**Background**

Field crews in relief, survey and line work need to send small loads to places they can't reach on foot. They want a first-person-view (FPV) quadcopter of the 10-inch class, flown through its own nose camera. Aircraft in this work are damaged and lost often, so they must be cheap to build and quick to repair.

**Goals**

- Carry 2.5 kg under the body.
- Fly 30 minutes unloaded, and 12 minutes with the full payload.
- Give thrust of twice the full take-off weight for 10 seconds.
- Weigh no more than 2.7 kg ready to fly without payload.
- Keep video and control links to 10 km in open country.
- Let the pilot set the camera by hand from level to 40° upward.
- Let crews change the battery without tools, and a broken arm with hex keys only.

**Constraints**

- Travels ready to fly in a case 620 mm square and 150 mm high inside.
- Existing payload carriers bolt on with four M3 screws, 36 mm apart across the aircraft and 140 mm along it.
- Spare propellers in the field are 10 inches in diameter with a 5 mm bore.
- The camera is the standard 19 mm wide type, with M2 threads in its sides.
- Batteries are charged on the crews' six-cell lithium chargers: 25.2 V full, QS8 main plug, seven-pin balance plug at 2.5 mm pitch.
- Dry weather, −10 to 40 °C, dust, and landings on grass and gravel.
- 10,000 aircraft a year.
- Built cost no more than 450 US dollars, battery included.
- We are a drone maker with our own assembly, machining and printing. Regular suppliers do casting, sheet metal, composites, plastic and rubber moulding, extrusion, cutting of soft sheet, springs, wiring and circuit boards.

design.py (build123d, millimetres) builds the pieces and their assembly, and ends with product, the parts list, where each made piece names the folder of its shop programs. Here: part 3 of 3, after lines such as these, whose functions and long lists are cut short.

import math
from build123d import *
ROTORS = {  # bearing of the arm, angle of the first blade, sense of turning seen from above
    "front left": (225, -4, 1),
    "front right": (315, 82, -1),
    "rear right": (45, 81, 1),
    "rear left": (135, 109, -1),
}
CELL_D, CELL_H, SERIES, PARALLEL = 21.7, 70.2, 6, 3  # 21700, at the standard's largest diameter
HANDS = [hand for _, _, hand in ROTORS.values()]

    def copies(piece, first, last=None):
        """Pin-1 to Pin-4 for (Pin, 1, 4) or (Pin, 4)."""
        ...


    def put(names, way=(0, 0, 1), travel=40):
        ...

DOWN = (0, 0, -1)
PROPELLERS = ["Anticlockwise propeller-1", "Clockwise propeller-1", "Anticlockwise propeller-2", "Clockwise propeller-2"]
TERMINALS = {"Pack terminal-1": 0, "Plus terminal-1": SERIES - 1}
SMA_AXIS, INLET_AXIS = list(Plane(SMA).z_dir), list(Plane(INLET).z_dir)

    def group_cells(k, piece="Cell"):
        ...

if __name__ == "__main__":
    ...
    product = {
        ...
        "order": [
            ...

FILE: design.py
            {"group": "pack", "steps": [
                {"put": ["End cover-1"]},
                *[step for k in range(SERIES) for step in (*[put(piece, (0, 1, 0)) for piece in group_cells(k)], put(f"Divider-{k + 1}" if k < SERIES - 1 else "End cover-2", (0, 1, 0)))],
                *[put(group_cells(k, "Cell ring"), (0, 0, 1 if k % 2 else -1)) for k in range(SERIES)],
                # The terminals come with their leads soldered on: no iron touches metal that lies on a cell's end.
                put([f"Cell link-{n}" for n in (1, 3, 5)], DOWN), put(["Cell link-2", "Cell link-4", *TERMINALS]),
                put("Bottom insulator-1", DOWN), put("Top insulator-1"), {"put": ["Lead potting-1"], "in_place": "poured"},
                put("Pack sleeve-1", (0, -1, 0), 170)]},
            put("@pack", travel=100),
            *[{"put": [f"Strap-{n}", f"Buckle-{n}"], "in_place": "threaded"} for n in (1, 2)],
            {"group": "plugs", "steps": [{"put": ["Power socket-1"]}, put("Power plug-1", INLET_AXIS)]}, put("@plugs", (1, 0, 0)), put("Balance plug-1"),
            put(PROPELLERS), put(copies("Propeller nut", 4)),
        ],
        "show": [
            {"move": {"camera tilt": 25}, "seconds": 1},
            {"move": {name: hand * 360 for name, hand in zip(ROTORS, HANDS)}, "seconds": 1.5},
            {"move": {name: hand * 2880 for name, hand in zip(ROTORS, HANDS)}, "seconds": 3, "steady": True},
            {"move": {"camera tilt": 0}, "seconds": 1},
        ],
        "carries": [{"on": ["Bottom plate-1"], "newtons": 25}],
        "spec": {"grams": 2400, "volts": 21.6, "watts": 370, "run_hours": 0.5},
    }
